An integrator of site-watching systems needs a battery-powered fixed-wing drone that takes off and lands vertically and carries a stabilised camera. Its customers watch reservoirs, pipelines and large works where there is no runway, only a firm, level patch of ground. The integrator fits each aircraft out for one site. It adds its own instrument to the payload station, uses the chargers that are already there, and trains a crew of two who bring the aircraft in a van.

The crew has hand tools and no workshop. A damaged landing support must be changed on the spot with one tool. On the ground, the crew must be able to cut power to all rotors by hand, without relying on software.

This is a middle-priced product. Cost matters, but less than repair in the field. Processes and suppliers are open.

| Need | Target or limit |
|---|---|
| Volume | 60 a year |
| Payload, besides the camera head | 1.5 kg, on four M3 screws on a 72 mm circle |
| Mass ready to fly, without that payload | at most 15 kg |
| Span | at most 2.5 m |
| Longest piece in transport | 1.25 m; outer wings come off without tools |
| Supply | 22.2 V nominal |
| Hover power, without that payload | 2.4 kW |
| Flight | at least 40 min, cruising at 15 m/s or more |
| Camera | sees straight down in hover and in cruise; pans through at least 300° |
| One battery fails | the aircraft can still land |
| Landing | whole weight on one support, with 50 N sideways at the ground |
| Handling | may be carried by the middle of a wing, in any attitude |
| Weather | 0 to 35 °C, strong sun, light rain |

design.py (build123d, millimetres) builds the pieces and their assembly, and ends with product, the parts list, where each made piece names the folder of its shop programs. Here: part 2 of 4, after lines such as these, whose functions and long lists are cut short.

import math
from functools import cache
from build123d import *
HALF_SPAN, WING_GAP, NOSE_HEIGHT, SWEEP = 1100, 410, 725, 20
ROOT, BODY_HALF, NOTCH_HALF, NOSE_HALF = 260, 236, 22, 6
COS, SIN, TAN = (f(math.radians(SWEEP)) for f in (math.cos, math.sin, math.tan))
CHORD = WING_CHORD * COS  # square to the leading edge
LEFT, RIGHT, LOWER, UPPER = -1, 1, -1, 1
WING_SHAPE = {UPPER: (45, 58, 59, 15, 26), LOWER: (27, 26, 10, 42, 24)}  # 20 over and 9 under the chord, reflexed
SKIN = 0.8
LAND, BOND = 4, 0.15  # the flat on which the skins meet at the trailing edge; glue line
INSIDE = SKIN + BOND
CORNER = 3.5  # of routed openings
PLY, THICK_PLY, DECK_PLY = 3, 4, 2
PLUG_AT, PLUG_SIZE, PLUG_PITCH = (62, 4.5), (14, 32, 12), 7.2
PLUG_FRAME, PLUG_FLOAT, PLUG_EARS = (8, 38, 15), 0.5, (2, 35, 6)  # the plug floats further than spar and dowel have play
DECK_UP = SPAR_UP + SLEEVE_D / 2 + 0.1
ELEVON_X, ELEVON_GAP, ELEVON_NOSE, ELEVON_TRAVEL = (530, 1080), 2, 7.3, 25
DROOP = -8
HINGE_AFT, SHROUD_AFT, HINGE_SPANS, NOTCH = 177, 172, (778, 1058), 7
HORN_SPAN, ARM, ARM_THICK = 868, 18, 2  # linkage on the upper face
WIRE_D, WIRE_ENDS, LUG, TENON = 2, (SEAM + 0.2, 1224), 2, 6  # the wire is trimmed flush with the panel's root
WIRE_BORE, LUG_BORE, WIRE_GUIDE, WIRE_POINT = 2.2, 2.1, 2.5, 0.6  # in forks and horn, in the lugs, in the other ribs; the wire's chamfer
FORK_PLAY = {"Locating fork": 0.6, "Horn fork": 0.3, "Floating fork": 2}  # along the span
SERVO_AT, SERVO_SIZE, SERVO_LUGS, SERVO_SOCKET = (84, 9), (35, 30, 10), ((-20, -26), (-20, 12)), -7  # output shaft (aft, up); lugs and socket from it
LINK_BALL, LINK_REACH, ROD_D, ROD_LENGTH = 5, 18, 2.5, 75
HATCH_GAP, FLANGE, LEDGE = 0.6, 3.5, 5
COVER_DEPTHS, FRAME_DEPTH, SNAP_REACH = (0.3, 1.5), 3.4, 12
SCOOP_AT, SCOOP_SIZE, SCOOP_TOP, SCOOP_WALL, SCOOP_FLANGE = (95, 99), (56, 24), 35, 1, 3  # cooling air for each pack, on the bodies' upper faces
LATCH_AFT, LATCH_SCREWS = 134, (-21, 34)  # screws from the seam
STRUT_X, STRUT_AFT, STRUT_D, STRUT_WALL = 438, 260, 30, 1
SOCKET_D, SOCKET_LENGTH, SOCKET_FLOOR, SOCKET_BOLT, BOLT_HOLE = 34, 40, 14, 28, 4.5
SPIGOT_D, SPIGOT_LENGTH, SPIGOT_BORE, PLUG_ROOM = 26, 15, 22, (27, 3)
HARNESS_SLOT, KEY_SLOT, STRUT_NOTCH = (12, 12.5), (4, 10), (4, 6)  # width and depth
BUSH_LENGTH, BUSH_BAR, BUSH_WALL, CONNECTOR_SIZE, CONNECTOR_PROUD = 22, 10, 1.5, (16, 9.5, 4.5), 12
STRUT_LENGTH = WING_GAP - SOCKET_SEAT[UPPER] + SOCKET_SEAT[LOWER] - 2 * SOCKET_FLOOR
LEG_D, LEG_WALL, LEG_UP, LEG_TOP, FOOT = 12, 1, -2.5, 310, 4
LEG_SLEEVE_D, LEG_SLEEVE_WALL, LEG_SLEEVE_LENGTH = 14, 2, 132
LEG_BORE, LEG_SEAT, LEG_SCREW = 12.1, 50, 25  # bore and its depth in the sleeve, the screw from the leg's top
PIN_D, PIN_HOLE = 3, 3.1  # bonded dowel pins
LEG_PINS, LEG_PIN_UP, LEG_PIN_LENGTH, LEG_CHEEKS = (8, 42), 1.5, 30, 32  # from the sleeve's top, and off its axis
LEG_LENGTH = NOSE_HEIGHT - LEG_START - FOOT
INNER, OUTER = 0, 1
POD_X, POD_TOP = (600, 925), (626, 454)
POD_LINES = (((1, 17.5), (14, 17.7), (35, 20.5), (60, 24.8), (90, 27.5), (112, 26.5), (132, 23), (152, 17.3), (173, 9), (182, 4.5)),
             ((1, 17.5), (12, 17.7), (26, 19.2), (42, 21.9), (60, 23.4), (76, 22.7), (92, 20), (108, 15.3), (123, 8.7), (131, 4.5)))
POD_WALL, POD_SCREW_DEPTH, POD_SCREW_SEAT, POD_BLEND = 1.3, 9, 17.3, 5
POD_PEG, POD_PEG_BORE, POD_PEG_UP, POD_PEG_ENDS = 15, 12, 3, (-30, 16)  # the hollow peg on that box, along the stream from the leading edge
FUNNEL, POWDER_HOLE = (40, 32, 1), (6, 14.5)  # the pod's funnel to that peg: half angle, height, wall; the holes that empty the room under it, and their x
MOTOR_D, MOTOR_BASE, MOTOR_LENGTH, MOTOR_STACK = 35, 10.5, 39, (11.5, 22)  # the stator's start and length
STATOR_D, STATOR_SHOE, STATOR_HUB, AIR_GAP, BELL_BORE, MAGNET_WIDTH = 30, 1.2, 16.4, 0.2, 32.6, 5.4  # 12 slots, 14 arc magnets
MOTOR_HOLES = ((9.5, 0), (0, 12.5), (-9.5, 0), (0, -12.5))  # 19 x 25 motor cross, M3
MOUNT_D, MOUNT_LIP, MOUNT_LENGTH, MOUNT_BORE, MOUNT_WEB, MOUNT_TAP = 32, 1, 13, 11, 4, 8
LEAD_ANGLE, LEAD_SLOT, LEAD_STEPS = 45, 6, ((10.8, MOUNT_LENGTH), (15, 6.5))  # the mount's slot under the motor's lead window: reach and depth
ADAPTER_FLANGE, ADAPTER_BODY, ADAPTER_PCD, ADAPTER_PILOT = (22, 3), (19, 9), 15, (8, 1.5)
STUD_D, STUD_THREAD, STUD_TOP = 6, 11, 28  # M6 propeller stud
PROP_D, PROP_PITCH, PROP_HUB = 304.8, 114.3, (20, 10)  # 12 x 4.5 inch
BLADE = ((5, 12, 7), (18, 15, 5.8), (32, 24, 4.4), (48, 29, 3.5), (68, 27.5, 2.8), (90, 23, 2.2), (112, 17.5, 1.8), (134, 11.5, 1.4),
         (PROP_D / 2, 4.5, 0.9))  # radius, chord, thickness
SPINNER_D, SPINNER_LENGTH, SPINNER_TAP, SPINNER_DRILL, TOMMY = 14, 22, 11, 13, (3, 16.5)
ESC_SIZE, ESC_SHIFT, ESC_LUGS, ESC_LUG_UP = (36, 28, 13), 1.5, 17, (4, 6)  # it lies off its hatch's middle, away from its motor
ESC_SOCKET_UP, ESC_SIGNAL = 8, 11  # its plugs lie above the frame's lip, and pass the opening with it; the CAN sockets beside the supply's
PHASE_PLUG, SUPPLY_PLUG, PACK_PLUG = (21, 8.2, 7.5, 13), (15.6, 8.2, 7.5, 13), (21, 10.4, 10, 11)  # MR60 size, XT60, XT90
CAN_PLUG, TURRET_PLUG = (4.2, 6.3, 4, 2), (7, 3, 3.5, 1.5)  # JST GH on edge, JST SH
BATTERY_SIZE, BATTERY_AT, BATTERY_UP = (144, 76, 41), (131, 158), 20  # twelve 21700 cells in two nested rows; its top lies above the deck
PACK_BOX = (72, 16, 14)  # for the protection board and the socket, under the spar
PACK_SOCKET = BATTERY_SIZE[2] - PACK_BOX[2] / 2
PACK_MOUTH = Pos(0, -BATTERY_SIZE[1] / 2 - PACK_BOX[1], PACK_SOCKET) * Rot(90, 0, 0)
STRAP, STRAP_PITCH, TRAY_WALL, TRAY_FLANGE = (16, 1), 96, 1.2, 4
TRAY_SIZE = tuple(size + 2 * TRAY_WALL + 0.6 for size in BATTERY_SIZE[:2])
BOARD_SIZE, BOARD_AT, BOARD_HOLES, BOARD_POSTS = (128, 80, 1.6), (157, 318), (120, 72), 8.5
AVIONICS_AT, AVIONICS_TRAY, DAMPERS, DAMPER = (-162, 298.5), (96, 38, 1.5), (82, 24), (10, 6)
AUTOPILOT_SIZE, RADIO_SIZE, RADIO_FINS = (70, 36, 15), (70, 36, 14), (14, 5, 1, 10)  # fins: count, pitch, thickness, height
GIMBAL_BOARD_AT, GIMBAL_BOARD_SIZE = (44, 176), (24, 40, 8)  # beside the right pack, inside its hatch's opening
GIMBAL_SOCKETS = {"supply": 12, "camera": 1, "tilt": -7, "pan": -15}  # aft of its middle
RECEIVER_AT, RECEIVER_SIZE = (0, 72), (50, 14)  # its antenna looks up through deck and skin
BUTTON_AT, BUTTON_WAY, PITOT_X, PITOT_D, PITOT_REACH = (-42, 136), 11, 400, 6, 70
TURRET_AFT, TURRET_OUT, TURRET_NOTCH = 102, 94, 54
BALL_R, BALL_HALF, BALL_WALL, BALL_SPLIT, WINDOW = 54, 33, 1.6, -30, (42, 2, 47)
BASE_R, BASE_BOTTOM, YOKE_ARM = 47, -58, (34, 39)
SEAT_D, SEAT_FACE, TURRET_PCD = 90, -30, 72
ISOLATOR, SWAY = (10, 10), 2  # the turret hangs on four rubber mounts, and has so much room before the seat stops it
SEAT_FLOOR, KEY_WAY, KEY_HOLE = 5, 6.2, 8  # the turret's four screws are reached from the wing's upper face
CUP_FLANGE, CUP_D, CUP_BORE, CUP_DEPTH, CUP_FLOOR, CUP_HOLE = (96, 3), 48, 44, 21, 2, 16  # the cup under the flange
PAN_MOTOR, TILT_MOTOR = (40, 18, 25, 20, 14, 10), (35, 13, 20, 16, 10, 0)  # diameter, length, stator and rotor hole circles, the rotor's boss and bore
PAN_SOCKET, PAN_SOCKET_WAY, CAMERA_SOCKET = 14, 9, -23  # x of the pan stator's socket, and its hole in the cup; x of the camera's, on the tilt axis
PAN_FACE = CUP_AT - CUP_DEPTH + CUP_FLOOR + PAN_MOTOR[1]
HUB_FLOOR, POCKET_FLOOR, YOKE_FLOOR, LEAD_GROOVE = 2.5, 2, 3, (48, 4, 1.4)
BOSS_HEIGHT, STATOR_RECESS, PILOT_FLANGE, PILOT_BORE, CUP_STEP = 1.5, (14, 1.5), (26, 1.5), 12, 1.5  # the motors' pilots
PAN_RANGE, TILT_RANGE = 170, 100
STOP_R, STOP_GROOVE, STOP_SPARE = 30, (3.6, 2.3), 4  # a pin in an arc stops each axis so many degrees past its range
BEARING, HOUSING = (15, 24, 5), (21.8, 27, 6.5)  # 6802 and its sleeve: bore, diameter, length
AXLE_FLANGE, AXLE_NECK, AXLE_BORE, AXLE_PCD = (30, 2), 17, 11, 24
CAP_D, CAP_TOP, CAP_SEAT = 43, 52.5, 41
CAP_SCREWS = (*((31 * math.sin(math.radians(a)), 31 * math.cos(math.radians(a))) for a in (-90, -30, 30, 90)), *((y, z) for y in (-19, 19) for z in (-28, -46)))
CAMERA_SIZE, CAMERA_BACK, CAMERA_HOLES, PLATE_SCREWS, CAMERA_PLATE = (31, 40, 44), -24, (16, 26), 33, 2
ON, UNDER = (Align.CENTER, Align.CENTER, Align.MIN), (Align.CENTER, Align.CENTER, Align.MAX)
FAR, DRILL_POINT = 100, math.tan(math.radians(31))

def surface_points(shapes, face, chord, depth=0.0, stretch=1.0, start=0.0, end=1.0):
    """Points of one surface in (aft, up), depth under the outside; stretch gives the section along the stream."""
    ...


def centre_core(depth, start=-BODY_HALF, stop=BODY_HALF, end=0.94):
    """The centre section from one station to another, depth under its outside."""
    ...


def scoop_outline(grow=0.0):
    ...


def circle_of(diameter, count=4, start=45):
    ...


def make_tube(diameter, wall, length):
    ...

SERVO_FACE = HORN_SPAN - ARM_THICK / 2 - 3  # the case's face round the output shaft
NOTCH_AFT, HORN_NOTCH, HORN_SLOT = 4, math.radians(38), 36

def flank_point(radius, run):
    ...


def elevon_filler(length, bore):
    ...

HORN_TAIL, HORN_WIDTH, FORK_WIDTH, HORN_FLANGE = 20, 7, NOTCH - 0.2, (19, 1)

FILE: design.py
def make_fork(name):
    """A wedge that straddles a hinge lug or the horn, and is glued in from outside through the skin's notch, on a rod that lines the bores up.
    The horn's has a flange that laps the upper flank; the outer one floats, as the elevon grows with heat."""
    horn, outside = name == "Horn fork", ELEVON_NOSE + 0.1
    with BuildPart() as fork:
        add(elevon_filler(FORK_WIDTH, WIRE_BORE))
        if horn:
            split(bisect_by=Plane.XZ.offset(0.3 - HORN_SLOT), keep=Keep.TOP)
            for width, low, run in ((FORK_WIDTH, ELEVON_NOSE - 2, HORN_SLOT - 1.5), (HORN_FLANGE[0], outside, HORN_SLOT + 4)):
                with BuildSketch(Plane.YZ):
                    Polygon(*[flank_point(*at) for at in ((low, NOTCH_AFT), (low, run), (outside + HORN_FLANGE[1], run), (outside + HORN_FLANGE[1], NOTCH_AFT))], align=None)
                extrude(amount=width / 2, both=True)
            with Locations((0, HORN_TAIL + 0.2)):
                Box(LUG + FORK_PLAY[name], HORN_TAIL, HORN_WIDTH + 0.2, align=(Align.CENTER, Align.MAX, Align.CENTER), mode=Mode.SUBTRACT)
        with Locations((0, TENON / 2 + 2)):
            Box(LUG + FORK_PLAY[name], 40, 2 * ELEVON_NOSE - 2 * SKIN, align=(Align.CENTER, Align.MAX, Align.CENTER), mode=Mode.SUBTRACT)
        with Locations(*[Location((end * FORK_WIDTH / 2, 0, 0), (0, -90 * end, 0)) for end in (-1, 1)]):  # funnels for the wire's point
            Cone(WIRE_BORE / 2 + 0.5, WIRE_BORE / 2, 0.5, align=ON, mode=Mode.SUBTRACT)
    return fork.part


def make_hinge_lug():
    with BuildPart() as lug:
        with BuildSketch():
            Circle(TENON / 2 + 1)
            Rectangle(36, TENON, align=(Align.MAX, Align.CENTER))
            Circle(LUG_BORE / 2, mode=Mode.SUBTRACT)
        extrude(amount=LUG / 2, both=True)
    return lug.part


def make_horn():
    with BuildPart() as horn:
        with BuildSketch():
            with Locations((0, ARM / 2)):
                SlotCenterToCenter(ARM, HORN_WIDTH, rotation=90)
            Rectangle(HORN_TAIL, HORN_WIDTH, align=(Align.MIN, Align.CENTER))
            with Locations((0, 0), (0, ARM)):
                Circle(WIRE_BORE / 2, mode=Mode.SUBTRACT)
        extrude(amount=LUG / 2, both=True)
    return horn.part


def make_hinge_wire():
    with BuildPart() as wire:
        Cylinder(WIRE_D / 2, WIRE_ENDS[1] - WIRE_ENDS[0], align=ON)
        chamfer(wire.edges().filter_by(GeomType.CIRCLE), WIRE_POINT)
    return wire.part


# ==== Struts

SOCKET_PROFILE = ((SPIGOT_BORE / 2, -SPIGOT_LENGTH), (SPIGOT_D / 2 - 0.5, -SPIGOT_LENGTH), (SPIGOT_D / 2, 0.5 - SPIGOT_LENGTH), (SPIGOT_D / 2, 0), (SOCKET_D / 2, 0),
                  (SOCKET_D / 2, SOCKET_LENGTH - 0.5), (SOCKET_D / 2 - 0.5, SOCKET_LENGTH), (STRUT_D / 2 + 0.7, SOCKET_LENGTH), (STRUT_D / 2 + 0.1, SOCKET_LENGTH - 0.6),
                  (STRUT_D / 2 + 0.1, SOCKET_FLOOR), (PLUG_ROOM[0] / 2, SOCKET_FLOOR), (PLUG_ROOM[0] / 2, PLUG_ROOM[1]), (SPIGOT_BORE / 2, PLUG_ROOM[1]))
STRUT_BOLTS = (SOCKET_BOLT - SOCKET_FLOOR, STRUT_LENGTH - SOCKET_BOLT + SOCKET_FLOOR)


def make_strut_socket():
    with BuildPart() as socket:
        with BuildSketch(Plane.XZ):
            Polygon(*SOCKET_PROFILE, align=None)
        revolve(axis=Axis.Z)
        with Locations(Location((0, 0, SOCKET_BOLT), (90, 0, 0))):
            Cylinder(BOLT_HOLE / 2, FAR, mode=Mode.SUBTRACT)
        with Locations((0, 0, -SPIGOT_LENGTH)):  # the harness's way inboard, the hardpoint's key outboard
            for (width, depth), align in ((HARNESS_SLOT, Align.MIN), (KEY_SLOT, Align.MAX)):
                Box(SPIGOT_D, width, depth, align=(align, Align.CENTER, Align.MIN), mode=Mode.SUBTRACT)
    return socket.part


def make_strut():
    with BuildPart() as strut:
        add(make_tube(STRUT_D, STRUT_WALL, STRUT_LENGTH))
        with Locations(*[Location((0, 0, z), (90, 0, 0)) for z in STRUT_BOLTS]):
            Cylinder(BOLT_HOLE / 2, FAR, mode=Mode.SUBTRACT)
        with BuildSketch(Plane.YZ):  # for the bushes' keys
            with Locations((0, 0), (0, STRUT_LENGTH)):
                SlotOverall(2 * STRUT_NOTCH[1], STRUT_NOTCH[0], rotation=90)
        extrude(amount=STRUT_D, mode=Mode.SUBTRACT)
    return strut.part


def make_strut_bush():
    """Its bar keeps the bolt from crushing the tube, and the harness passes beside it. A key in the strut's notch places and clocks it,
    and a tongue holds the connector out in the open; z = 0 is the strut's end."""
    radius = STRUT_D / 2 - STRUT_WALL - 0.12
    with BuildPart() as bush:
        with BuildSketch():
            Circle(STRUT_D / 2)
            Circle(radius - BUSH_WALL, mode=Mode.SUBTRACT)
            Rectangle(BUSH_BAR, STRUT_D)
            Circle(radius, mode=Mode.INTERSECT)
        extrude(amount=BUSH_LENGTH)
        chamfer(bush.faces().sort_by(Axis.Z)[-1].outer_wire().edges(), 0.5)
        with BuildSketch(Plane.YZ.offset(radius - 1)):
            with Locations((0, STRUT_NOTCH[1] / 2)):
                SlotOverall(STRUT_NOTCH[1] - 0.1, STRUT_NOTCH[0] - 0.2, rotation=90)
        extrude(amount=1.9)
        with Locations((-BUSH_BAR / 2, 0, 0)):
            Box(3, CONNECTOR_SIZE[1], CONNECTOR_PROUD, align=(Align.MIN, Align.CENTER, Align.MAX))
        with Locations(Location((0, 0, STRUT_BOLTS[0]), (90, 0, 0))):
            Cylinder(BOLT_HOLE / 2, FAR, mode=Mode.SUBTRACT)
    return bush.part


def make_leg_sleeve():
    """Pinned and bonded in the hardpoint; z runs aft, and -y is the wing's upper face."""
    with BuildPart() as sleeve:
        add(make_tube(LEG_SLEEVE_D, LEG_SLEEVE_WALL, LEG_SLEEVE_LENGTH))
        with Locations((0, 0, LEG_SLEEVE_LENGTH - LEG_SEAT)):  # the leg stands on the drill's cone
            Cylinder(LEG_BORE / 2, LEG_SEAT, align=ON, mode=Mode.SUBTRACT)
            Cone(0, LEG_BORE / 2, LEG_BORE / 2 * DRILL_POINT, align=UNDER, mode=Mode.SUBTRACT)
            with Locations(Location((0, 0, LEG_SCREW), (90, 0, 0))):
                Cylinder(1.2, FAR, align=ON, mode=Mode.SUBTRACT)
        with Locations(*[Location((0, -LEG_PIN_UP, z), (0, 90, 0)) for z in LEG_PINS]):
            Cylinder(PIN_HOLE / 2, FAR, mode=Mode.SUBTRACT)
    return sleeve.part


def make_leg():
    """One screw keeps it in its sleeve, so that a bent leg is changed in the field."""
    with BuildPart() as leg:
        add(make_tube(LEG_D, LEG_WALL, LEG_LENGTH))
        with Locations(Location((0, 0, LEG_SCREW), (90, 0, 0))):
            Cylinder(0.85, FAR, align=ON, mode=Mode.SUBTRACT)
    return leg.part


# ==== Pods: the origin is the motor's seat, z the thrust line

def saddle(grow):
    """The front of the right wing under a pod, grown all round, as one smooth face; span 0 is the pod's axis."""
    upper, lower = (surface_points(WING_SHAPE, face, CHORD, -grow, end=0.4 + grow / 50) for face in (UPPER, LOWER))
    with BuildPart() as front:
        with BuildSketch(Plane.YZ):
            with BuildLine():
                Spline(*upper[:0:-1], *lower)
                Line(lower[-1], upper[-1])
            make_face()
        extrude(amount=FAR + 10 * grow, both=True)
    return front.part


@cache
def pod_body(kind):
    """Saddled on the leading edge, with a lining that is bonded to both skins, a sleeve for its rib's peg and a funnel that leads the motor's lead into that peg."""
    nose = Pos(0, 0, NOSE_HEIGHT - POD_X[kind] * TAN - POD_TOP[kind]) * Rot(-90, 0, 0)
    wing = lambda grow: nose * Rot(0, 0, SWEEP) * saddle(grow)
    peg, (ahead, behind) = nose * Pos(0, 0, POD_PEG_UP) * Rot(-90, 0, 0), POD_PEG_ENDS
    outer = [(r, -depth) for depth, r in POD_LINES[kind]]
    inner = [(MOUNT_D / 2 + 0.1, -MOUNT_LENGTH - 1), *((r - POD_WALL, z) for r, z in outer[2:])]
    (angle, height, wall), throat, lip, sleeve = FUNNEL, POD_PEG_BORE / 2 - 0.2, ahead - 1.3, POD_PEG / 2 + BOND + POD_WALL
    spread, back = math.tan(math.radians(angle)), wall / math.cos(math.radians(angle))
    mouth = throat + height * spread
    with BuildPart() as pod:
        with BuildSketch(Plane.YZ):
            with BuildLine():
                Spline(outer)
                Polyline(outer[0], (0, outer[0][1]), (0, outer[-1][1]), outer[-1])
            make_face()
        revolve(axis=Axis.Z)
        add(wing(-BOND))
        fillet(pod.edges(Select.NEW), POD_BLEND)
        with BuildPart(mode=Mode.SUBTRACT):  # the room inside
            with BuildSketch(Plane.XZ):
                with BuildLine():
                    Spline(inner)
                    Polyline(inner[0], (inner[0][0], 0), (0, 0), (0, inner[-1][1]), inner[-1])
                make_face()
            revolve(axis=Axis.Z)
            add(wing(BOND + POD_WALL), mode=Mode.SUBTRACT)
            with Locations(peg * Pos(0, 0, ahead)):
                Cylinder(sleeve, behind - ahead + 2, align=ON, mode=Mode.SUBTRACT)
                Box(POD_WALL, FAR, behind - ahead, align=ON, mode=Mode.SUBTRACT)
            with BuildSketch(Plane(peg * Plane.XZ.location)):
                Polygon((throat, ahead), (throat, lip), (mouth, lip - height), (mouth + back, lip - height), (sleeve, lip - (sleeve - throat - back) / spread), (sleeve, ahead), align=None)
            revolve(axis=Axis.Z.located(peg), mode=Mode.SUBTRACT)
        add(wing(BOND), mode=Mode.SUBTRACT)
        with Locations(peg * Pos(0, 0, ahead - 0.3)):
            Cylinder(POD_PEG / 2 + BOND, behind - ahead + 0.8, align=ON, mode=Mode.SUBTRACT)
        with Locations(*[peg * Pos(side * POWDER_HOLE[1], 0, 0) for side in (LEFT, RIGHT)]):  # through the lining
            Cylinder(POWDER_HOLE[0] / 2, 2 * behind, mode=Mode.SUBTRACT)
        with Locations(*pod_screws()):
            Cylinder(3, 3, align=ON, mode=Mode.SUBTRACT)
            Cylinder(1.7, 6, mode=Mode.SUBTRACT)
    return pod.part


def make_pod(kind, side):
    with BuildPart() as pod:
        add(pod_body(kind))
        if side == LEFT:
            mirror(about=Plane.YZ, mode=Mode.REPLACE)
    return pod.part


def pod_screws():
    return [Rot(0, 0, angle) * Pos(POD_SCREW_SEAT, 0, -POD_SCREW_DEPTH) * Rot(0, 90, 0) for angle in range(45, 360, 90)]


MOUNT_PROFILE = ((MOUNT_BORE / 2, 0), (MOUNT_BORE / 2, -MOUNT_LENGTH), (MOUNT_D / 2 - 0.6, -MOUNT_LENGTH), (MOUNT_D / 2, 0.6 - MOUNT_LENGTH), (MOUNT_D / 2, -MOUNT_LIP),
                 (MOTOR_D / 2, -MOUNT_LIP), (MOTOR_D / 2, 0))


def make_motor_mount():
    with BuildPart() as mount:
        with BuildSketch(Plane.XZ):
            Polygon(*MOUNT_PROFILE, align=None)
        revolve(axis=Axis.Z)
        with Locations(*[Location((x, y, -MOUNT_LENGTH), (180, 0, 0)) for x, y in MOTOR_HOLES]):
            CounterBoreHole(1.7, 3, MOUNT_LENGTH - MOUNT_WEB)
        with Locations(*[place * Pos(0, 0, MOUNT_D / 2 - POD_SCREW_SEAT) for place in pod_screws()]):  # M3
            Cylinder(1.5, MOUNT_TAP, align=UNDER, mode=Mode.SUBTRACT)
            Cylinder(1.25, MOUNT_D / 2 - 1, align=UNDER, mode=Mode.SUBTRACT)
        for reach, depth in LEAD_STEPS:
            with BuildSketch(Plane.XY.rotated((0, 0, LEAD_ANGLE))):
                SlotCenterPoint(((reach - LEAD_SLOT / 2) / 2, 0), (0, 0), LEAD_SLOT)
            extrude(amount=-depth, mode=Mode.SUBTRACT)
    return mount.part


ADAPTER_PROFILE = ((ADAPTER_FLANGE[0] / 2, 0), (ADAPTER_FLANGE[0] / 2, ADAPTER_FLANGE[1]), (ADAPTER_BODY[0] / 2, ADAPTER_FLANGE[1]), (ADAPTER_BODY[0] / 2, ADAPTER_BODY[1]),
                   (STUD_D / 2, ADAPTER_BODY[1]), (STUD_D / 2, STUD_TOP - 0.7), (STUD_D / 2 - 0.7, STUD_TOP))


def make_prop_adapter():
    with BuildPart() as adapter:
        with BuildSketch(Plane.XZ):
            Polygon((0, 0), *ADAPTER_PROFILE, (0, STUD_TOP), align=None)
        revolve(axis=Axis.Z)
        Cylinder(ADAPTER_PILOT[0] / 2 + 0.05, ADAPTER_PILOT[1], align=ON, mode=Mode.SUBTRACT)
        with Locations(*[(x, y, ADAPTER_BODY[1]) for x, y in circle_of(ADAPTER_PCD)]):
            CounterBoreHole(1.45, 2.5, ADAPTER_BODY[1] - ADAPTER_FLANGE[1])
    return adapter.part


SPINNER_SHOULDER, SPINNER_TIP = 3, (3.6, 19.6)
SPINNER_RADII = (((SPINNER_D / 2 - SPINNER_TIP[0]) ** 2 + (SPINNER_TIP[1] - SPINNER_SHOULDER) ** 2) / (2 * (SPINNER_D / 2 - SPINNER_TIP[0])),
                 (SPINNER_TIP[0] ** 2 + (SPINNER_LENGTH - SPINNER_TIP[1]) ** 2) / (2 * (SPINNER_LENGTH - SPINNER_TIP[1])))


def make_spinner():
    """The propeller's M6 nut, with a tommy hole."""
    core = (STUD_D - 1) / 2
    with BuildPart() as spinner:
        with BuildSketch(Plane.XZ):
            with BuildLine():
                Polyline((0, SPINNER_LENGTH), (0, SPINNER_DRILL + core * math.tan(math.radians(20))), (core, SPINNER_DRILL), (core, SPINNER_TAP), (STUD_D / 2, SPINNER_TAP),
                         (STUD_D / 2, 0), (SPINNER_D / 2, 0), (SPINNER_D / 2, SPINNER_SHOULDER))
                RadiusArc((SPINNER_D / 2, SPINNER_SHOULDER), SPINNER_TIP, -SPINNER_RADII[0])
                RadiusArc(SPINNER_TIP, (0, SPINNER_LENGTH), -SPINNER_RADII[1])
            make_face()
        revolve(axis=Axis.Z)
        with Locations(Location((0, 0, TOMMY[1]), (90, 0, 0))):
            Cylinder(TOMMY[0] / 2, FAR, mode=Mode.SUBTRACT)
    return spinner.part


# ==== Equipment mounts

def corners_of(size):
    return [(x * size[0] / 2, y * size[1] / 2) for x in (-1, 1) for y in (-1, 1)]


def make_battery_tray():
    """Let into the deck from above; the pack lies on its floor, at z = 0, and the straps go round both."""
    (length, width), deck = TRAY_SIZE, BATTERY_UP - DECK_UP - DECK_PLY - 0.1
    with BuildPart() as tray:
        with BuildSketch(Plane.XY.offset(-TRAY_WALL)):
            RectangleRounded(length, width, 1.5)
        extrude(amount=18)
        with BuildSketch(Plane.XY.offset(deck)):
            RectangleRounded(length + 2 * TRAY_FLANGE, width + 2 * TRAY_FLANGE, TRAY_FLANGE)
        extrude(amount=-TRAY_WALL)
        Box(length - 2 * TRAY_WALL, width - 2 * TRAY_WALL, FAR, align=ON, mode=Mode.SUBTRACT)
        chamfer(tray.faces().sort_by(Axis.Z)[-1].inner_wires()[0].edges(), 0.4)
        with GridLocations(STRAP_PITCH, BATTERY_SIZE[1] + 1.5, 2, 2):
            Box(STRAP[0] + 0.4, 3.5, FAR, mode=Mode.SUBTRACT)
        with BuildSketch():
            RectangleRounded(STRAP_PITCH - STRAP[0] - 12, width - 20, 6)
        extrude(amount=-TRAY_WALL, mode=Mode.SUBTRACT)
    return tray.part


def make_board_tray():
    with BuildPart() as tray:
        with BuildSketch():
            RectangleRounded(*BOARD_SIZE[:2], 4)
            RectangleRounded(BOARD_SIZE[0] - 18, BOARD_SIZE[1] - 14, 4, mode=Mode.SUBTRACT)
        extrude(amount=1.5)
        with Locations(*corners_of(BOARD_HOLES)):
            Cylinder(3.3, BOARD_POSTS, align=ON)
            Cylinder(1.15, FAR, mode=Mode.SUBTRACT)
    return tray.part


def make_power_board():
    with BuildPart() as board:
        with BuildSketch():
            Rectangle(*BOARD_SIZE[:2])
            with Locations(*corners_of(BOARD_HOLES)):
                Circle(1.6, mode=Mode.SUBTRACT)
        extrude(amount=BOARD_SIZE[2])
    return board.part


def make_avionics_tray():
    with BuildPart() as tray:
        with BuildSketch():
            RectangleRounded(*AVIONICS_TRAY[:2], 5)
            with GridLocations(34, 0, 2, 1):
                RectangleRounded(24, 18, 4, mode=Mode.SUBTRACT)
        extrude(amount=AVIONICS_TRAY[2])
    return tray.part


def scoop_hood(depth):
    """The scoop's duct and rounded roof, depth under their outside."""
    with BuildPart() as hood:
        with BuildSketch(Plane.YZ):
            with Locations((SCOOP_AT[1] + SCOOP_SIZE[1] / 2 + 0.5 - depth, SCOOP_TOP - depth)):
                Rectangle(FAR, SCOOP_TOP - DECK_UP - depth, align=Align.MAX)
            fillet(vertices().group_by(Axis.Y)[-1].sort_by(Axis.X)[-1], 7 - depth)
        extrude(amount=BODY_HALF)
        extrude(scoop_outline(-depth), FAR, mode=Mode.INTERSECT)
    return hood.part


def make_air_scoop(side):
    """Its mouth looks forward above the upper skin, and its duct goes through the deck to the pack's front face. The air runs on round the pack,
    and over the power board or the avionics, to the slots; a flange is bonded behind the skin."""
    with BuildPart() as scoop:
        extrude(scoop_outline(SCOOP_FLANGE), FAR)
        add(centre_core(INSIDE, NOTCH_HALF), mode=Mode.INTERSECT)
        add(centre_core(INSIDE + 1.2, NOTCH_HALF), mode=Mode.SUBTRACT)
        add(scoop_hood(0))
        add(scoop_hood(SCOOP_WALL), mode=Mode.SUBTRACT)
        with BuildPart(mode=Mode.SUBTRACT):  # the mouth
            with Locations((SCOOP_AT[0], SCOOP_AT[1] - SCOOP_SIZE[1] / 2, SCOOP_TOP - SCOOP_WALL)):
                Box(SCOOP_SIZE[0] - 2 * CORNER, 2 * CORNER, SCOOP_TOP - DECK_UP - 2, align=UNDER)
            add(centre_core(0, NOTCH_HALF), mode=Mode.SUBTRACT)
        if side == LEFT:
            mirror(about=Plane.YZ, mode=Mode.REPLACE)
    return scoop.part


def make_button_collar():
    """Stands on the deck, and backs the skin against the finger."""
    with BuildPart() as collar:
        with Locations((*BUTTON_AT, DECK_UP + DECK_PLY)):
            Cylinder(BUTTON_WAY / 2 + 2, 30, align=ON)
            Cylinder(BUTTON_WAY / 2, FAR, mode=Mode.SUBTRACT)
        add(centre_core(INSIDE), mode=Mode.INTERSECT)
    return collar.part


# ==== Turret

def make_turret_seat():
    """Bonded into the skin's hole, with a pocket for each isolator; their screws go in through four hollow posts, which reach up to the deck."""
    depth, pocket = ISOLATOR[1] - SWAY, ISOLATOR[0] / 2 + SWAY
    with BuildPart() as seat:
        with Locations((0, TURRET_AFT, 0)):
            Cylinder(TURRET_NOTCH - FLANGE - 1, FAR, align=UNDER)
        add(centre_core(INSIDE), mode=Mode.INTERSECT)
        add(centre_core(FRAME_DEPTH), mode=Mode.SUBTRACT)
        with Locations((0, TURRET_AFT, SEAT_FACE)):
            Cylinder(SEAT_D / 2, 10, align=ON)
            with Locations((0, 0, 2.5)):
                Cylinder(SEAT_D / 2 - 2, 20, align=ON, mode=Mode.SUBTRACT)
            Cylinder(CUP_D / 2 + SWAY, FAR, mode=Mode.SUBTRACT)
            with Locations(*circle_of(TURRET_PCD)):
                Cylinder(pocket + 1.5, depth + 3, align=ON)
                Cylinder(KEY_WAY / 2 + 1.5, DECK_UP - 0.1 - SEAT_FACE, align=ON)
                Cylinder(pocket, depth, align=ON, mode=Mode.SUBTRACT)
                Cylinder(1.7, FAR, mode=Mode.SUBTRACT)
                with Locations((0, 0, depth + SEAT_FLOOR)):
                    Cylinder(KEY_WAY / 2, FAR, align=ON, mode=Mode.SUBTRACT)
    return seat.part


CUP_SEAT, CUP_PILOT = CUP_FLOOR - CUP_DEPTH, PAN_MOTOR[0] + 0.05  # a step centres the pan stator
CUP_PROFILE = ((CUP_HOLE / 2, -CUP_DEPTH), (CUP_D / 2 - 0.6, -CUP_DEPTH), (CUP_D / 2, 0.6 - CUP_DEPTH), (CUP_D / 2, 0), (CUP_FLANGE[0] / 2, 0), (CUP_FLANGE[0] / 2, CUP_FLANGE[1]),
               (CUP_BORE / 2 + 0.5, CUP_FLANGE[1]), (CUP_BORE / 2, CUP_FLANGE[1] - 0.5), (CUP_BORE / 2, CUP_SEAT + CUP_STEP), (CUP_PILOT / 2 + 0.4, CUP_SEAT + CUP_STEP),
               (CUP_PILOT / 2, CUP_SEAT + CUP_STEP - 0.4), (CUP_PILOT / 2, CUP_SEAT), (CUP_HOLE / 2, CUP_SEAT))


def make_turret_cup():
    with BuildPart() as cup:
        with BuildSketch(Plane.XZ):
            Polygon(*CUP_PROFILE, align=None)
        revolve(axis=Axis.Z)
        with Locations(*circle_of(TURRET_PCD)):  # M3
            Hole(1.5)
        with Locations(*circle_of(PAN_MOTOR[2])):
            Hole(1.45)
        with Locations((0, STOP_R)):
            Hole(PIN_HOLE / 2)
        with Locations((PAN_SOCKET, 0)):
            Hole(PAN_SOCKET_WAY / 2)
    return cup.part


def turret_body(depth=0.0):
    """Round base and ball as one."""
    with BuildPart() as body:
        Sphere(BALL_R - depth, rotation=(0, 0, 90))
        with Locations((0, 0, BASE_BOTTOM + depth)):
            Cylinder(BASE_R - depth, -BASE_BOTTOM - 10, rotation=(0, 0, 90), align=ON)
    return body.part


def side_plane(x):
    """Square to the tilt axis, facing outward; its sketch is in (y, z) on the right."""
    return Plane((x, 0, 0), x_dir=(0, math.copysign(1, x), 0), z_dir=(x, 0, 0))


def stop_arc(reach, width):
    """The arc in which a stop pin runs, so many degrees to each side of +y."""
    turn = reach + STOP_SPARE
    with BuildSketch() as arc:
        SlotArc(CenterArc((0, 0), STOP_R, 90 - turn, 2 * turn, mode=Mode.PRIVATE), width)
    return arc.sketch

def make_yoke():
    """The two arms' bores are reamed in line, and the hub's bore for the pan rotor's boss."""
    inner, outer = YOKE_ARM
    with BuildPart() as yoke:
        add(turret_body())
        Box(2 * outer, 2 * FAR, 2 * FAR, mode=Mode.INTERSECT)
        with BuildPart(mode=Mode.SUBTRACT):  # room for the ball
            Sphere(BALL_R + 0.7, rotation=(0, 0, 90))
            with Locations((0, 0, BASE_BOTTOM + YOKE_FLOOR)):
                Cylinder(BASE_R - BALL_WALL, -BASE_BOTTOM, rotation=(0, 0, 90), align=ON)
                Box(*LEAD_GROOVE, align=UNDER)
            Box(2 * inner, 2 * FAR, 2 * FAR, mode=Mode.INTERSECT)
        with BuildSketch(Plane.XY.offset(BASE_BOTTOM)):
            Circle(STOP_R + PIN_D)
            Circle(STOP_R - PIN_D, mode=Mode.SUBTRACT)
        extrude(amount=STOP_GROOVE[1] + BALL_WALL)
        extrude(Plane.XY.offset(BASE_BOTTOM) * stop_arc(PAN_RANGE, STOP_GROOVE[0]), STOP_GROOVE[1], dir=(0, 0, 1), mode=Mode.SUBTRACT)
        with Locations((0, 0, PAN_FACE)):
            Cylinder(PAN_MOTOR[3] / 2 + 5, BASE_BOTTOM - PAN_FACE + 0.5, align=ON)
            with Locations((0, 0, HUB_FLOOR)):
                Cylinder(PAN_MOTOR[3] / 2 + 3, 10, align=ON, mode=Mode.SUBTRACT)
            Cylinder(PAN_MOTOR[4] / 2, 20, mode=Mode.SUBTRACT)
            with Locations(*circle_of(PAN_MOTOR[3])):
                Cylinder(1.45, 20, mode=Mode.SUBTRACT)
        for side, bore in ((LEFT, AXLE_NECK), (RIGHT, STATOR_RECESS[0])):
            with BuildSketch(side_plane(side * outer)):  # lightening
                Circle(26)
                Circle(17, mode=Mode.SUBTRACT)
            extrude(amount=-3, mode=Mode.SUBTRACT)
            with BuildSketch(side_plane(side * outer)):
                with Locations(*CAP_SCREWS, *(circle_of(AXLE_PCD, 3, 90) if side == LEFT else ())):
                    Circle(0.85)
                with Locations((0, -49)):  # leads
                    SlotOverall(11, 7, rotation=90)
                Circle(bore / 2)
                if side == RIGHT:
                    with Locations(*circle_of(TILT_MOTOR[2])):
                        Circle(1.45)
                    with Locations((0, STOP_R)):
                        Circle(PIN_HOLE / 2)
            extrude(amount=inner - outer - 0.2, mode=Mode.SUBTRACT)
            with Locations(side_plane(side * outer)):
                Cone(bore / 2, bore / 2 + 0.5, 0.5, align=UNDER, mode=Mode.SUBTRACT)
    return yoke.part


def make_side_cover():
    face = YOKE_ARM[1]
    with BuildPart() as cover:
        add(turret_body())
        split(bisect_by=side_plane(face), keep=Keep.TOP)
        split(bisect_by=side_plane(CAP_TOP - 2), keep=Keep.BOTTOM)
        with BuildSketch(side_plane(CAP_TOP - 4)):
            Circle(CAP_D / 2)
        extrude(amount=4)
        fillet(cover.edges().group_by(Axis.X)[-1], 1.5)
        with BuildPart(mode=Mode.SUBTRACT):
            add(turret_body(BALL_WALL))
            split(bisect_by=side_plane(CAP_TOP - BALL_WALL), keep=Keep.BOTTOM)
            with BuildSketch(side_plane(face - 1)):
                with Locations(*CAP_SCREWS):
                    Circle(3.4)
            extrude(amount=20, mode=Mode.SUBTRACT)
        with Locations(side_plane(CAP_SEAT)):
            with Locations(*CAP_SCREWS):
                Cylinder(2.3, 20, align=ON, mode=Mode.SUBTRACT)
                Cylinder(1.2, 20, mode=Mode.SUBTRACT)
    return cover.part


def ball_body(depth=0.0):
    with BuildPart() as ball:
        Sphere(BALL_R - depth, rotation=(0, 0, 90))
        Box(2 * (BALL_HALF - depth), 2 * FAR, 2 * FAR, mode=Mode.INTERSECT)
    return ball.part


TILT_FACE = YOKE_ARM[0] - TILT_MOTOR[1]


def make_ball():
    """The tilt rotor's boss sits in a reamed hole, and the bearing's sleeve is bonded in on a mandrel through that hole."""
    diameter, glass, seat = WINDOW
    with BuildPart() as ball:
        add(ball_body())
        with BuildPart(mode=Mode.SUBTRACT):  # the room inside, less its bosses
            add(ball_body(BALL_WALL))
            split(bisect_by=Plane.XY.offset(seat - BALL_WALL), keep=Keep.BOTTOM)
            with Locations(side_plane(TILT_FACE - POCKET_FLOOR)):
                Cylinder(TILT_MOTOR[0] / 2 + 2.6, 20, align=ON, mode=Mode.SUBTRACT)
            with Locations(side_plane(-BALL_HALF + HOUSING[2] + 1.5)):
                Cylinder(HOUSING[1] / 2 + 2.5, 20, align=ON, mode=Mode.SUBTRACT)
            extrude(side_plane(BALL_HALF) * stop_arc(TILT_RANGE, STOP_GROOVE[0] + 2.4), STOP_GROOVE[1] + 1.2, dir=(-1, 0, 0), mode=Mode.SUBTRACT)
            for side in (-1, 1):
                with Locations((0, side * (PLATE_SCREWS + 12), CAMERA_BACK)):
                    Box(7, 31, 11, align=ON, mode=Mode.SUBTRACT)
        split(bisect_by=Plane.XY.offset(BALL_SPLIT), keep=Keep.TOP)
        with Locations((0, 0, seat)):
            Cylinder(diameter / 2 + 0.15, 20, align=ON, mode=Mode.SUBTRACT)
            Cylinder(diameter / 2 - 3, 20, mode=Mode.SUBTRACT)
        with Locations(side_plane(TILT_FACE)):
            Cylinder(TILT_MOTOR[0] / 2 + 1, 20, align=ON, mode=Mode.SUBTRACT)
            Cylinder(TILT_MOTOR[4] / 2, 10, mode=Mode.SUBTRACT)
            with Locations(*circle_of(TILT_MOTOR[3])):
                Cylinder(1.45, 10, mode=Mode.SUBTRACT)
        extrude(side_plane(BALL_HALF) * stop_arc(TILT_RANGE, STOP_GROOVE[0]), STOP_GROOVE[1], dir=(-1, 0, 0), mode=Mode.SUBTRACT)
        with Locations(side_plane(-BALL_HALF + HOUSING[2])):
            Cylinder(HOUSING[1] / 2 + 0.12, 20, align=ON, mode=Mode.SUBTRACT)
            Cylinder(HOUSING[0] / 2, 10, mode=Mode.SUBTRACT)
        with Locations(*[(0, side * PLATE_SCREWS, CAMERA_BACK) for side in (-1, 1)]):
            Cylinder(1.15, 24, mode=Mode.SUBTRACT)
    return ball.part


BACK_SEAT = CAMERA_BACK - CAMERA_PLATE - 3


def make_ball_back():
    with BuildPart() as back:
        add(ball_body())
        split(bisect_by=Plane.XY.offset(BALL_SPLIT - 0.1), keep=Keep.BOTTOM)
        add(ball_body(BALL_WALL), mode=Mode.SUBTRACT)
        with BuildPart():  # two posts press the camera plate home
            with Locations(*[(0, side * PLATE_SCREWS, CAMERA_BACK - CAMERA_PLATE) for side in (-1, 1)]):
                Cylinder(4.3, 30, align=UNDER)
            add(ball_body(BALL_WALL / 2), mode=Mode.INTERSECT)
        with Locations(*[(0, side * PLATE_SCREWS, BACK_SEAT) for side in (-1, 1)]):
            Cylinder(3.1, 30, align=UNDER, mode=Mode.SUBTRACT)
            Cylinder(1.6, 30, mode=Mode.SUBTRACT)
    return back.part


def make_camera_plate():
    with BuildPart() as plate:
        with BuildSketch():
            RectangleRounded(CAMERA_HOLES[0] + 9, 2 * PLATE_SCREWS + 10, 6)
            with Locations(*corners_of(CAMERA_HOLES)):
                Circle(1.45, mode=Mode.SUBTRACT)
            with GridLocations(0, 2 * PLATE_SCREWS, 1, 2):
                Circle(1.6, mode=Mode.SUBTRACT)
        extrude(amount=CAMERA_PLATE)
    return plate.part


BEARING_SEAT = BEARING[1] + 0.02  # H7, with retaining compound
HOUSING_PROFILE = ((BEARING_SEAT / 2 + 0.4, HOUSING[2]), (BEARING_SEAT / 2, HOUSING[2] - 0.4), (BEARING_SEAT / 2, HOUSING[2] - BEARING[2]), (HOUSING[0] / 2, HOUSING[2] - BEARING[2]),
                   (HOUSING[0] / 2, 0), (HOUSING[1] / 2, 0), (HOUSING[1] / 2, HOUSING[2]))


def make_bearing_sleeve():
    """A turned seat for the tilt bearing, bonded into the printed ball."""
    with BuildPart() as sleeve:
        with BuildSketch(Plane.XZ):
            Polygon(*HOUSING_PROFILE, align=None)
        revolve(axis=Axis.Z)
    return sleeve.part


AXLE_SHOULDER, PILOT_PLAY = YOKE_ARM[1] - BALL_HALF, 0.02
AXLE_LENGTH = AXLE_SHOULDER + BEARING[2] + 0.5
AXLE_PROFILE = ((AXLE_FLANGE[0] / 2, -AXLE_FLANGE[1]), (AXLE_FLANGE[0] / 2, 0), (AXLE_NECK / 2 - PILOT_PLAY, 0), (AXLE_NECK / 2 - PILOT_PLAY, AXLE_SHOULDER - 0.3),
                (AXLE_NECK / 2 - 0.3, AXLE_SHOULDER), (BEARING[0] / 2, AXLE_SHOULDER),
                (BEARING[0] / 2, AXLE_LENGTH - 0.5), (BEARING[0] / 2 - 0.5, AXLE_LENGTH))


def make_tilt_axle():
    with BuildPart() as axle:
        with BuildSketch(Plane.XZ):
            Polygon((AXLE_BORE / 2, -AXLE_FLANGE[1]), *AXLE_PROFILE, (AXLE_BORE / 2, AXLE_LENGTH), align=None)
        revolve(axis=Axis.Z)
        with Locations(*circle_of(AXLE_PCD, 3, 90)):
            Hole(1.2)
    return axle.part


PILOT_LENGTH = YOKE_ARM[1] - YOKE_ARM[0] + STATOR_RECESS[1] - 0.2
PILOT_PROFILE = ((PILOT_FLANGE[0] / 2, -PILOT_FLANGE[1]), (PILOT_FLANGE[0] / 2, 0), (STATOR_RECESS[0] / 2 - PILOT_PLAY, 0), (STATOR_RECESS[0] / 2 - PILOT_PLAY, PILOT_LENGTH - 0.3),
                 (STATOR_RECESS[0] / 2 - 0.3, PILOT_LENGTH))


def make_stator_pilot():
    """Goes through the yoke's arm into the tilt stator's recess, once the ball is between the arms."""
    with BuildPart() as pilot:
        with BuildSketch(Plane.XZ):
            Polygon((PILOT_BORE / 2, -PILOT_FLANGE[1]), *PILOT_PROFILE, (PILOT_BORE / 2, PILOT_LENGTH), align=None)
        revolve(axis=Axis.Z)
        with Locations(*circle_of(TILT_MOTOR[2])):
            Hole(1.45)
    return pilot.part


# ==== Bought units

def make_motor_base():
    """Base with a window for the leads and vents opposite it, and the tube that holds the two bearings."""
    with BuildPart() as base:
        Cylinder(MOTOR_D / 2, MOTOR_BASE, align=ON)
        with Locations((0, 0, 5)):
            Cylinder(MOTOR_D / 2 - 1.2, MOTOR_BASE, align=ON, mode=Mode.SUBTRACT)
            with PolarLocations(MOTOR_D / 2, 7, LEAD_ANGLE + 112.5, 157.5):
                Box(4, 4, 4, align=ON, mode=Mode.SUBTRACT)
        with Locations(Rot(0, 0, LEAD_ANGLE) * Pos(6.5, 0)):
            Box(MOTOR_D, LEAD_SLOT + 0.5, 7, align=(Align.MIN, Align.CENTER, Align.MIN), mode=Mode.SUBTRACT)
        Cylinder(6.5, 33, align=ON)
        with BuildSketch(Plane.XZ):  # the bearings' bores, and room for the shaft's clip
            Polygon((0, 1), (4.5, 1), (4.5, 4), (2.53, 4), (2.53, 8), (4, 8), (4, 29), (2.53, 29), (2.53, 33), (0, 33), align=None)
        revolve(axis=Axis.Z, mode=Mode.SUBTRACT)
        with Locations(*MOTOR_HOLES):
            Cylinder(1.5, 5, align=ON, mode=Mode.SUBTRACT)
    return base.part


def make_motor_stator():
    hub, shoe = STATOR_HUB / 2, STATOR_D / 2 - STATOR_SHOE
    with BuildPart() as stator:
        with BuildSketch(Plane.XY.offset(MOTOR_STACK[0])):
            Circle(STATOR_D / 2)
            Circle(shoe, mode=Mode.SUBTRACT)
            with PolarLocations(shoe + STATOR_SHOE / 2, 12, 15):
                Rectangle(2, 1.6, mode=Mode.SUBTRACT)
            with PolarLocations((hub + shoe) / 2, 12):
                Rectangle(shoe - hub + 1, 3.6)
            Circle(hub)
            Circle(6.5, mode=Mode.SUBTRACT)
        extrude(amount=MOTOR_STACK[1])
    return stator.part


def make_motor_bell():
    """Bell with its magnets, shaft and clip."""
    top = MOTOR_LENGTH - 4.5
    with BuildPart() as bell:
        with BuildSketch(Plane.XZ):
            Polygon((0, 2), (2.5, 2), (2.5, 3.2), (4, 3.2), (4, 3.95), (2.5, 3.95), (2.5, 33.05), (4, 33.05), (4, top), (BELL_BORE / 2, top),
                    (BELL_BORE / 2, MOTOR_BASE + 0.5), (MOTOR_D / 2, MOTOR_BASE + 0.5),
                    (MOTOR_D / 2, MOTOR_LENGTH - 2), (MOTOR_D / 2 - 3, MOTOR_LENGTH), (ADAPTER_PILOT[0] / 2, MOTOR_LENGTH), (ADAPTER_PILOT[0] / 2, MOTOR_LENGTH + 1),
                    (0, MOTOR_LENGTH + 1), align=None)
        revolve(axis=Axis.Z)
        with BuildSketch(Plane.XY.offset(MOTOR_STACK[0])):
            with PolarLocations(BELL_BORE / 2, 14):
                Rectangle(4, MAGNET_WIDTH)
            Circle((BELL_BORE + MOTOR_D) / 4, mode=Mode.INTERSECT)
            Circle(STATOR_D / 2 + AIR_GAP, mode=Mode.SUBTRACT)
        extrude(amount=MOTOR_STACK[1])
        with Locations((0, 0, top)):
            with PolarLocations(13.6, 8, 22.5):
                Cylinder(2.1, 5, align=ON, mode=Mode.SUBTRACT)
            with Locations(*circle_of(ADAPTER_PCD)):
                Cylinder(1.25, 5, align=ON, mode=Mode.SUBTRACT)
    return bell.part


def make_propeller(hand):
    """hand 1 turns anticlockwise, seen from ahead."""
    with BuildPart() as blade:
        for radius, chord, thick in BLADE:
            pitch = min(math.degrees(math.atan(PROP_PITCH / (2 * math.pi * radius))), 10 + 0.75 * radius)
            with BuildSketch(Plane.YZ.offset(radius).rotated((hand * pitch, 0, 0))):
                with BuildLine():
                    for face in (1, -1):
                        Spline((-chord / 2, 0), (0, face * thick / 2), (chord / 2, 0), tangents=((0.5, face), (0.5, -face)))
                make_face()
        loft()
    with BuildPart() as propeller:
        with Locations((0, 0, PROP_HUB[1] / 2)):
            with PolarLocations(0, 2):
                add(blade.part)
        Cylinder(PROP_HUB[0] / 2, PROP_HUB[1], rotation=(0, 0, 90), align=ON)
        Hole(STUD_D / 2 + 0.05)
    return propeller.part


def keyed_socket(width):
    """The gap that a plug's shell slides into."""
    with BuildSketch() as gap:
        Rectangle(width, 5.4)
        Rectangle(width - 1.2, 4.2, mode=Mode.SUBTRACT)
        Rectangle(3, 3.6, align=(Align.CENTER, Align.MIN))
        Rectangle(1.8, 3, align=(Align.CENTER, Align.MIN), mode=Mode.SUBTRACT)
    return gap.sketch


def plug_outline(plug, grow=0.0):
    """Two bevelled corners key it."""
    width, height = (size + 2 * grow for size in plug[:2])
    with BuildSketch() as outline:
        Rectangle(width, height)
        chamfer(outline.vertices().group_by(Axis.X)[-1], min(width, height) / 4)
    return outline.sketch


def make_plug(plug):
    """z = 0 is the mouth of its socket, and its lead leaves along z."""
    with BuildPart() as body:
        extrude(Pos(0, 0, -plug[2]) * plug_outline(plug), plug[2] + plug[3], dir=(0, 0, 1))
    return body.part


def socket_for(plug, mouth):
    return mouth * Solid.extrude(plug_outline(plug, -0.02).face(), (0, 0, -plug[2]))


def make_case(length, width, height, radius=2, sockets=()):
    """A unit in a plain case, standing on z = 0. A socket: the way its face looks (degrees from +x), its place across that face, its width."""
    with BuildPart() as case:
        Box(length, width, height, align=ON)
        fillet(case.edges().filter_by(Axis.X), radius)
        for angle, across, size in sockets:
            face = Plane.YZ.rotated((0, 0, angle)).offset((width if angle % 180 else length) / 2)
            extrude(face * Pos(across, (height - 1) / 2) * keyed_socket(size), 4, dir=-face.z_dir, mode=Mode.SUBTRACT)
    return case.part


def esc_mouth(end, across=0.0):
    """The motor's socket looks to +x; the supply's, between CAN in and CAN out, to -x."""
    return Pos(0, across, ESC_SOCKET_UP) * side_plane(end * ESC_SIZE[0] / 2).location


def make_esc():
    """Its heat plate is at z = 0."""
    with BuildPart() as esc:
        add(make_case(*ESC_SIZE, 1))
        add([socket_for(PHASE_PLUG, esc_mouth(1)), socket_for(SUPPLY_PLUG, esc_mouth(-1)), *(socket_for(CAN_PLUG, esc_mouth(-1, side * ESC_SIGNAL)) for side in (-1, 1))],
            mode=Mode.SUBTRACT)
        with BuildSketch(Plane.XY.offset(ESC_LUG_UP[0])):
            with Locations((ESC_SHIFT, 0)):
                SlotCenterToCenter(2 * ESC_LUGS, 6, rotation=90)
                with GridLocations(0, 2 * ESC_LUGS, 1, 2):
                    Circle(1.2, mode=Mode.SUBTRACT)
        extrude(amount=ESC_LUG_UP[1] - ESC_LUG_UP[0])
    return esc.part


def make_radio():
    count, pitch, thickness, height = RADIO_FINS
    with BuildPart() as radio:
        add(make_case(*RADIO_SIZE, 1, sockets=((0, 0, 12),)))
        with Locations((0, 0, RADIO_SIZE[2])):
            with GridLocations(pitch, 0, count, 1):
                Box(thickness, RADIO_SIZE[1] - 2, height, align=ON)
    return radio.part


def gimbal_mouth(name):
    return Pos(0, -GIMBAL_SOCKETS[name], GIMBAL_BOARD_SIZE[2])


def make_gimbal_controller():
    """All four sockets look at the hatch."""
    with BuildPart() as controller:
        add(make_case(*GIMBAL_BOARD_SIZE, 0.5))
        add([socket_for(TURRET_PLUG, gimbal_mouth(name)) for name in TURRET_MOUTHS], mode=Mode.SUBTRACT)
        extrude(gimbal_mouth("supply") * keyed_socket(10), 4, dir=(0, 0, -1), mode=Mode.SUBTRACT)
    return controller.part


def make_receiver():
    with BuildPart() as receiver:
        add(make_disc(*RECEIVER_SIZE, edge=1.5))
        extrude(Plane.XZ.offset(RECEIVER_SIZE[0] / 2) * Pos(0, RECEIVER_SIZE[1] / 2) * keyed_socket(8), 5, dir=(0, 1, 0), mode=Mode.SUBTRACT)
    return receiver.part


def make_battery():
    with BuildPart() as pack:
        add(make_case(*BATTERY_SIZE, 3))
        with Locations((0, -BATTERY_SIZE[1] / 2 - PACK_BOX[1], PACK_SOCKET)):
            Box(PACK_BOX[0], PACK_BOX[1] + 3, PACK_BOX[2], align=(Align.CENTER, Align.MIN, Align.CENTER))
        add(socket_for(PACK_PLUG, PACK_MOUTH), mode=Mode.SUBTRACT)
    return pack.part


def make_strap():
    with BuildPart() as strap:
        with BuildSketch(Plane.YZ):
            with Locations((0, (BATTERY_SIZE[2] - TRAY_WALL) / 2)):
                RectangleRounded(BATTERY_SIZE[1] + 2 * STRAP[1], BATTERY_SIZE[2] + TRAY_WALL + 2 * STRAP[1], 2)
                RectangleRounded(BATTERY_SIZE[1], BATTERY_SIZE[2] + TRAY_WALL, 1, mode=Mode.SUBTRACT)
        extrude(amount=STRAP[0] / 2, both=True)
    return strap.part


def make_servo_case():
    """The output shaft lies on x; the case ends at x = 0."""
    with BuildPart() as case:
        with Locations((0, sum(aft for _, aft in SERVO_LUGS) / 2)):
            Box(*SERVO_SIZE, align=(Align.MAX, Align.CENTER, Align.CENTER))
        with Locations(*SERVO_LUGS):
            Box(10, 9, 2)
            Cylinder(1.2, 2, mode=Mode.SUBTRACT)
        with Locations(Rot(0, -90, 0)):
            Cylinder(2.53, 8, align=ON, mode=Mode.SUBTRACT)
        extrude(Plane.YZ.offset(-SERVO_SIZE[0]) * Pos(SERVO_SOCKET, 0) * keyed_socket(7), 4, dir=(1, 0, 0), mode=Mode.SUBTRACT)
    return case.part


def make_servo_arm():
    """Output shaft and arm."""
    with BuildPart() as arm:
        with BuildSketch(Plane.YZ.offset(HORN_SPAN - ARM_THICK / 2 - SERVO_FACE)):
            Circle(4)
            with Locations((0, ARM / 2)):
                SlotCenterToCenter(ARM, 5.6, rotation=90)
            with Locations((0, ARM)):
                Circle(1.1, mode=Mode.SUBTRACT)
        extrude(amount=ARM_THICK)
        with Locations(Location((0.05, 0, 0), (0, 90, 0))):
            Cylinder(3.5, 3, align=ON)
            Cylinder(2.5, 7.9, align=UNDER)
    return arm.part


def make_link_ball():
    with BuildPart() as ball:
        Sphere(LINK_BALL / 2)
        Cylinder(1.7, LINK_BALL + 1)
        Hole(1.05)
    return ball.part


def make_link_socket():
    """The eye lies about z, the shank along x."""
    with BuildPart() as socket:
        Cylinder(4, 2.8)
        with Locations(Location((3.2, 0, 0), (0, 90, 0))):
            Cylinder(2.3, LINK_REACH - 3.2, align=ON)
            with Locations((0, 0, 3)):
                Cylinder(ROD_D / 2, LINK_REACH, align=ON, mode=Mode.SUBTRACT)
        Sphere(LINK_BALL / 2 + 0.03, mode=Mode.SUBTRACT)
    return socket.part


def make_latch():
    """Toggle latch; x runs outboard from the seam, z off the skin."""
    with BuildPart() as latch:
        with BuildSketch():
            with Locations((21, 0)):
                SlotOverall(36, 9)
            with Locations((LATCH_SCREWS[1], 0)):
                Circle(1.6, mode=Mode.SUBTRACT)
        extrude(amount=1)
        with BuildSketch(Plane.XZ):
            Polygon((4, 1), (27, 1), (29.5, 7.5), (28, 7.5), (26.5, 6), (7, 6.5), (4, 4.5), align=None)
        extrude(amount=5.5, both=True)
        with BuildSketch(Plane.XY.offset(2.5)):
            with Locations((6.5, 0)):
                RectangleRounded(30, 16, 3)
                RectangleRounded(27, 13, 1.5, mode=Mode.SUBTRACT)
        extrude(amount=1.5)
    return latch.part


def make_latch_keeper():
    with BuildPart() as keeper:
        with BuildSketch():
            with Locations((-14, 0)):
                SlotOverall(24, 9)
            with Locations((LATCH_SCREWS[0], 0)):
                Circle(1.6, mode=Mode.SUBTRACT)
        extrude(amount=1)
        with BuildSketch(Plane.XZ):
            Polygon((-7, 0.5), (-3.5, 0.5), (-3.5, 5.5), (-9, 5.5), (-9, 4.1), (-7, 4.1), align=None)
        extrude(amount=4.5, both=True)
    return keeper.part


def make_seam_plug(pins):
    """One half of the blind-mating connector; its face is at x = 0. The half with the pins hangs in its frame by two ears."""
    with BuildPart() as plug:
        Box(*PLUG_SIZE, align=(Align.MIN, Align.CENTER, Align.CENTER))
        with Locations(Plane.YZ):
            with GridLocations(PLUG_PITCH, 0, 4, 1):
                if pins:
                    Cylinder(1.75, 7, align=UNDER)
                else:
                    Cylinder(1.78, 7.5, align=ON, mode=Mode.SUBTRACT)
                    Cone(2.4, 1.78, 0.6, align=ON, mode=Mode.SUBTRACT)
        if pins:
            chamfer(plug.edges().group_by(Axis.X)[0], 0.8)
            with Locations((PLUG_FRAME[0] / 2, 0, 0)):
                Box(*PLUG_EARS)
    return plug.part


def make_plug_frame():
    with BuildPart() as frame:
        with Locations((PLUG_FRAME[0] / 2, 0, 0)):
            Box(*PLUG_FRAME)
            for length, width, height in (PLUG_SIZE, PLUG_EARS):
                Box(length, width + 2 * PLUG_FLOAT, height + 2 * PLUG_FLOAT, mode=Mode.SUBTRACT)
    return frame.part


def make_foot():
    with BuildPart() as foot:
        Cylinder(LEG_D / 2 + 0.5, FOOT, align=ON)
        fillet(foot.edges().sort_by(Axis.Z)[0], 2)
        Cylinder(LEG_D / 2 - LEG_WALL - 0.4, FOOT + 12, align=ON)
        with Locations(*[(0, 0, FOOT + z) for z in (3, 6.5, 10)]):  # the ribs are squeezed into the tube
            Cylinder(LEG_D / 2 - LEG_WALL + 0.25, 1.5)
    return foot.part


def make_blanking_plug():
    """Its head lies on the skin, at z = 0."""
    r = KEY_HOLE / 2
    with BuildPart() as plug:
        with BuildSketch(Plane.XZ):
            Polygon((0, -3), (r - 0.5, -3), (r + 0.6, -SKIN - 0.2), (r + 0.1, -SKIN - 0.2), (r + 0.1, 0), (r + 1.5, 0), (r + 1.5, 0.4), (r - 1, 1), (0, 1), align=None)
        revolve(axis=Axis.Z)
    return plug.part


def make_disc(diameter, height, bore=0.0, edge=0.0):
    with BuildPart() as disc:
        Cylinder(diameter / 2, height, align=ON)
        if edge:
            chamfer(disc.edges().filter_by(GeomType.CIRCLE), edge)
        if bore:
            Hole(bore / 2)
    return disc.part


def make_isolator():
    """Rubber between two steel plates: an M3 socket at z = 0, an M3 stud at the other end."""
    with BuildPart() as isolator:
        Cylinder(ISOLATOR[0] / 2, ISOLATOR[1], align=ON)
        Cylinder(1.5, ISOLATOR[1] + CUP_FLANGE[1], align=ON)
        Cylinder(1.5, 4, align=ON, mode=Mode.SUBTRACT)
    return isolator.part


def make_insert():
    with BuildPart() as insert:
        Cylinder(2, 4, align=UNDER)
        Hole(1.5)
    return insert.part


def make_push_rod():
    with BuildPart() as rod:
        Cylinder(ROD_D / 2, ROD_LENGTH, align=UNDER)
        chamfer(rod.edges().sort_by(Axis.Z)[0], 0.3)
    return rod.part


def make_button():
    """Its shoulder bears on the panel's back, at z = 0."""
    with BuildPart() as button:
        with BuildSketch(Plane.XZ):
            Polygon((0, -10), (4.75, -10), (4.75, 0), (3.5, 0), (3.5, 5), (2, 5), (2, 9), (0, 9), align=None)
        revolve(axis=Axis.Z)
        with Locations((-2, 0, -10), (2, 0, -10)):
            Box(2, 0.6, 5, align=UNDER)
    return button.part


# The sockets at the far ends of the turret's three leads, each in its unit's own frame
TURRET_MOUTHS = {"camera": Pos(0, 0, -CAMERA_BACK) * side_plane(CAMERA_SOCKET).location, "tilt": Pos(0, 0, STATOR_RECESS[1]) * Rot(180, 0, 0),
                 "pan": Pos(PAN_SOCKET, 0, 0) * Rot(180, 0, 90)}
SOLID_SHAFT = 5.5  # the tilt motor's shaft begins behind its socket


def make_gimbal_stator(motor, mouth):
    diameter, length, holes, _, boss, bore = motor
    with BuildPart() as stator:
        Cylinder(diameter / 2, 4, align=ON)
        chamfer(stator.edges().sort_by(Axis.Z)[0], 0.4)
        Cylinder(diameter / 2 - 3.5, length - 4.05, align=ON)
        with Locations((0, 0, 0 if bore else SOLID_SHAFT)):
            Cylinder(boss / 2 - 0.97, length, align=ON, mode=Mode.SUBTRACT)
        Cylinder(STATOR_RECESS[0] / 2, STATOR_RECESS[1], align=ON, mode=Mode.SUBTRACT)
        with Locations(*circle_of(holes)):
            Cylinder(1.25, 4.5, align=ON, mode=Mode.SUBTRACT)
        add(socket_for(TURRET_PLUG, mouth), mode=Mode.SUBTRACT)
    return stator.part


def make_gimbal_rotor(motor):
    diameter, length, _, holes, boss, bore = motor
    shaft, pilot, start, top = boss / 2 - 1, boss / 2 - PILOT_PLAY, 2 if bore else SOLID_SHAFT + 0.3, length + BOSS_HEIGHT
    with BuildPart() as rotor:
        with BuildSketch(Plane.XZ):
            Polygon((bore / 2, start), (shaft, start), (shaft, length - 4), (diameter / 2 - 3, length - 4), (diameter / 2 - 3, 4.4), (diameter / 2, 4.4), (diameter / 2, length),
                    (pilot, length), (pilot, top - 0.3), (pilot - 0.3, top), (bore / 2, top), align=None)
        revolve(axis=Axis.Z)
        with Locations(*[(x, y, length) for x, y in circle_of(holes)]):
            Cylinder(1.25, 4, align=UNDER, mode=Mode.SUBTRACT)
    return rotor.part


def make_camera():
    """The socket of its interface board faces the hollow axle."""
    with BuildPart() as camera:
        Box(*CAMERA_SIZE, align=ON)
        Cylinder(15, WINDOW[2] - CAMERA_BACK - 3, align=ON)
        with Locations(*corners_of(CAMERA_HOLES)):
            Cylinder(1.25, 5, align=ON, mode=Mode.SUBTRACT)
        with Locations(TURRET_MOUTHS["camera"]):
            Box(14, 10, -CAMERA_SOCKET, align=UNDER)
        add(socket_for(TURRET_PLUG, TURRET_MOUTHS["camera"]), mode=Mode.SUBTRACT)
    return camera.part


def make_screw(d, length, head, height, style="cap"):
    """ISO 4762 "cap", ISO 7380 "button", or "tapping" with a pan head."""
    r, rim = d / 2, head / 2
    tip = ((0.1 * d, -length), (r, 0.8 * d - length)) if style == "tapping" else ((r - 0.12 * d, -length), (r, 0.12 * d - length))
    top = {"cap": ((r, 0), (rim, 0), (rim, 0.9 * height), (rim - 0.1 * height, height), (0, height)),
           "button": ((r, 0), (rim, 0), (rim, 0.15 * height), (0.9 * rim, 0.4 * height), (0.4 * rim, height), (0, height)),
           "tapping": ((r, 0), (rim, 0), (rim, 0.58 * height), (0.66 * rim, height), (0, height))}[style]
    with BuildPart() as screw:
        with BuildSketch(Plane.XZ):
            Polygon((0, -length), *tip, *top, align=None)
        revolve(axis=Axis.Z)
        with BuildSketch(Plane.XY.offset(top[-1][1])):
            RegularPolygon(0.3 * d, 6, major_radius=False)
        extrude(amount=-0.55 * height, mode=Mode.SUBTRACT)
    return screw.part


def make_nut(d, flats, height, collar=0.0):
    with BuildPart() as nut:
        with BuildSketch():
            RegularPolygon(flats / 2, 6, major_radius=False)
        extrude(amount=height)
        if collar:
            Cylinder(flats / 2 - 0.2, height + collar, align=ON)
        Hole(d / 2)
    return nut.part


# ==== Places

WINGS, SIDES = (LOWER, UPPER), (LEFT, RIGHT)
PANELS = [(wing, side) for wing in WINGS for side in SIDES]
PODS = [(wing, side, kind) for wing, side in PANELS for kind in (INNER, OUTER)]
PROP_ANGLES = (10, 7, -12, -9, 19, 4, 28, 10)
RIB, FLIP = Plane.YZ.location, Rot(180, 0, 0)
LINK_SPAN = HORN_SPAN + ARM_THICK / 2 + (LINK_BALL + 1) / 2
LINK_ENDS = [(aft - ARM * math.sin(math.radians(DROOP)), up + ARM * math.cos(math.radians(DROOP))) for aft, up in (SERVO_AT, (HINGE_AFT, 0))]
LINK_SLOPE = math.degrees(math.atan2(-SERVO_AT[1], HINGE_AFT - SERVO_AT[0]))
BOARD_TOP = DECK_UP - BOARD_POSTS - BOARD_SIZE[2]
CONNECTOR_UP = SOCKET_FLOOR - CONNECTOR_PROUD + CONNECTOR_SIZE[0] / 2


def on_wing(wing, x=0.0, aft=0.0, up=0.0):
    return Pos(0, wing * WING_GAP / 2, NOSE_HEIGHT) * Rot(-90, 0, 0) * Pos(x, aft, up)


def on_panel(wing, side, span=0.0, aft=0.0, up=0.0):
    return on_wing(wing) * Rot(0, 0, side * SWEEP) * Pos(side * span, aft, up)


def outboard(side):
    """Points z along the span, toward that side's tip."""
    return Rot(0, 90 * side, 0)


def turned_over(side):
    return Rot(0, 90 - 90 * side, 0)


def turned_round(side):
    return Rot(0, 0, 90 - 90 * side)


def web_at(wing, side, aft):
    return on_panel(wing, side, 0, aft) * turned_round(side) * Rot(90, 0, 0)


def stream_rib_at(wing, side, x):
    return on_wing(wing, side * x, x * TAN) * RIB
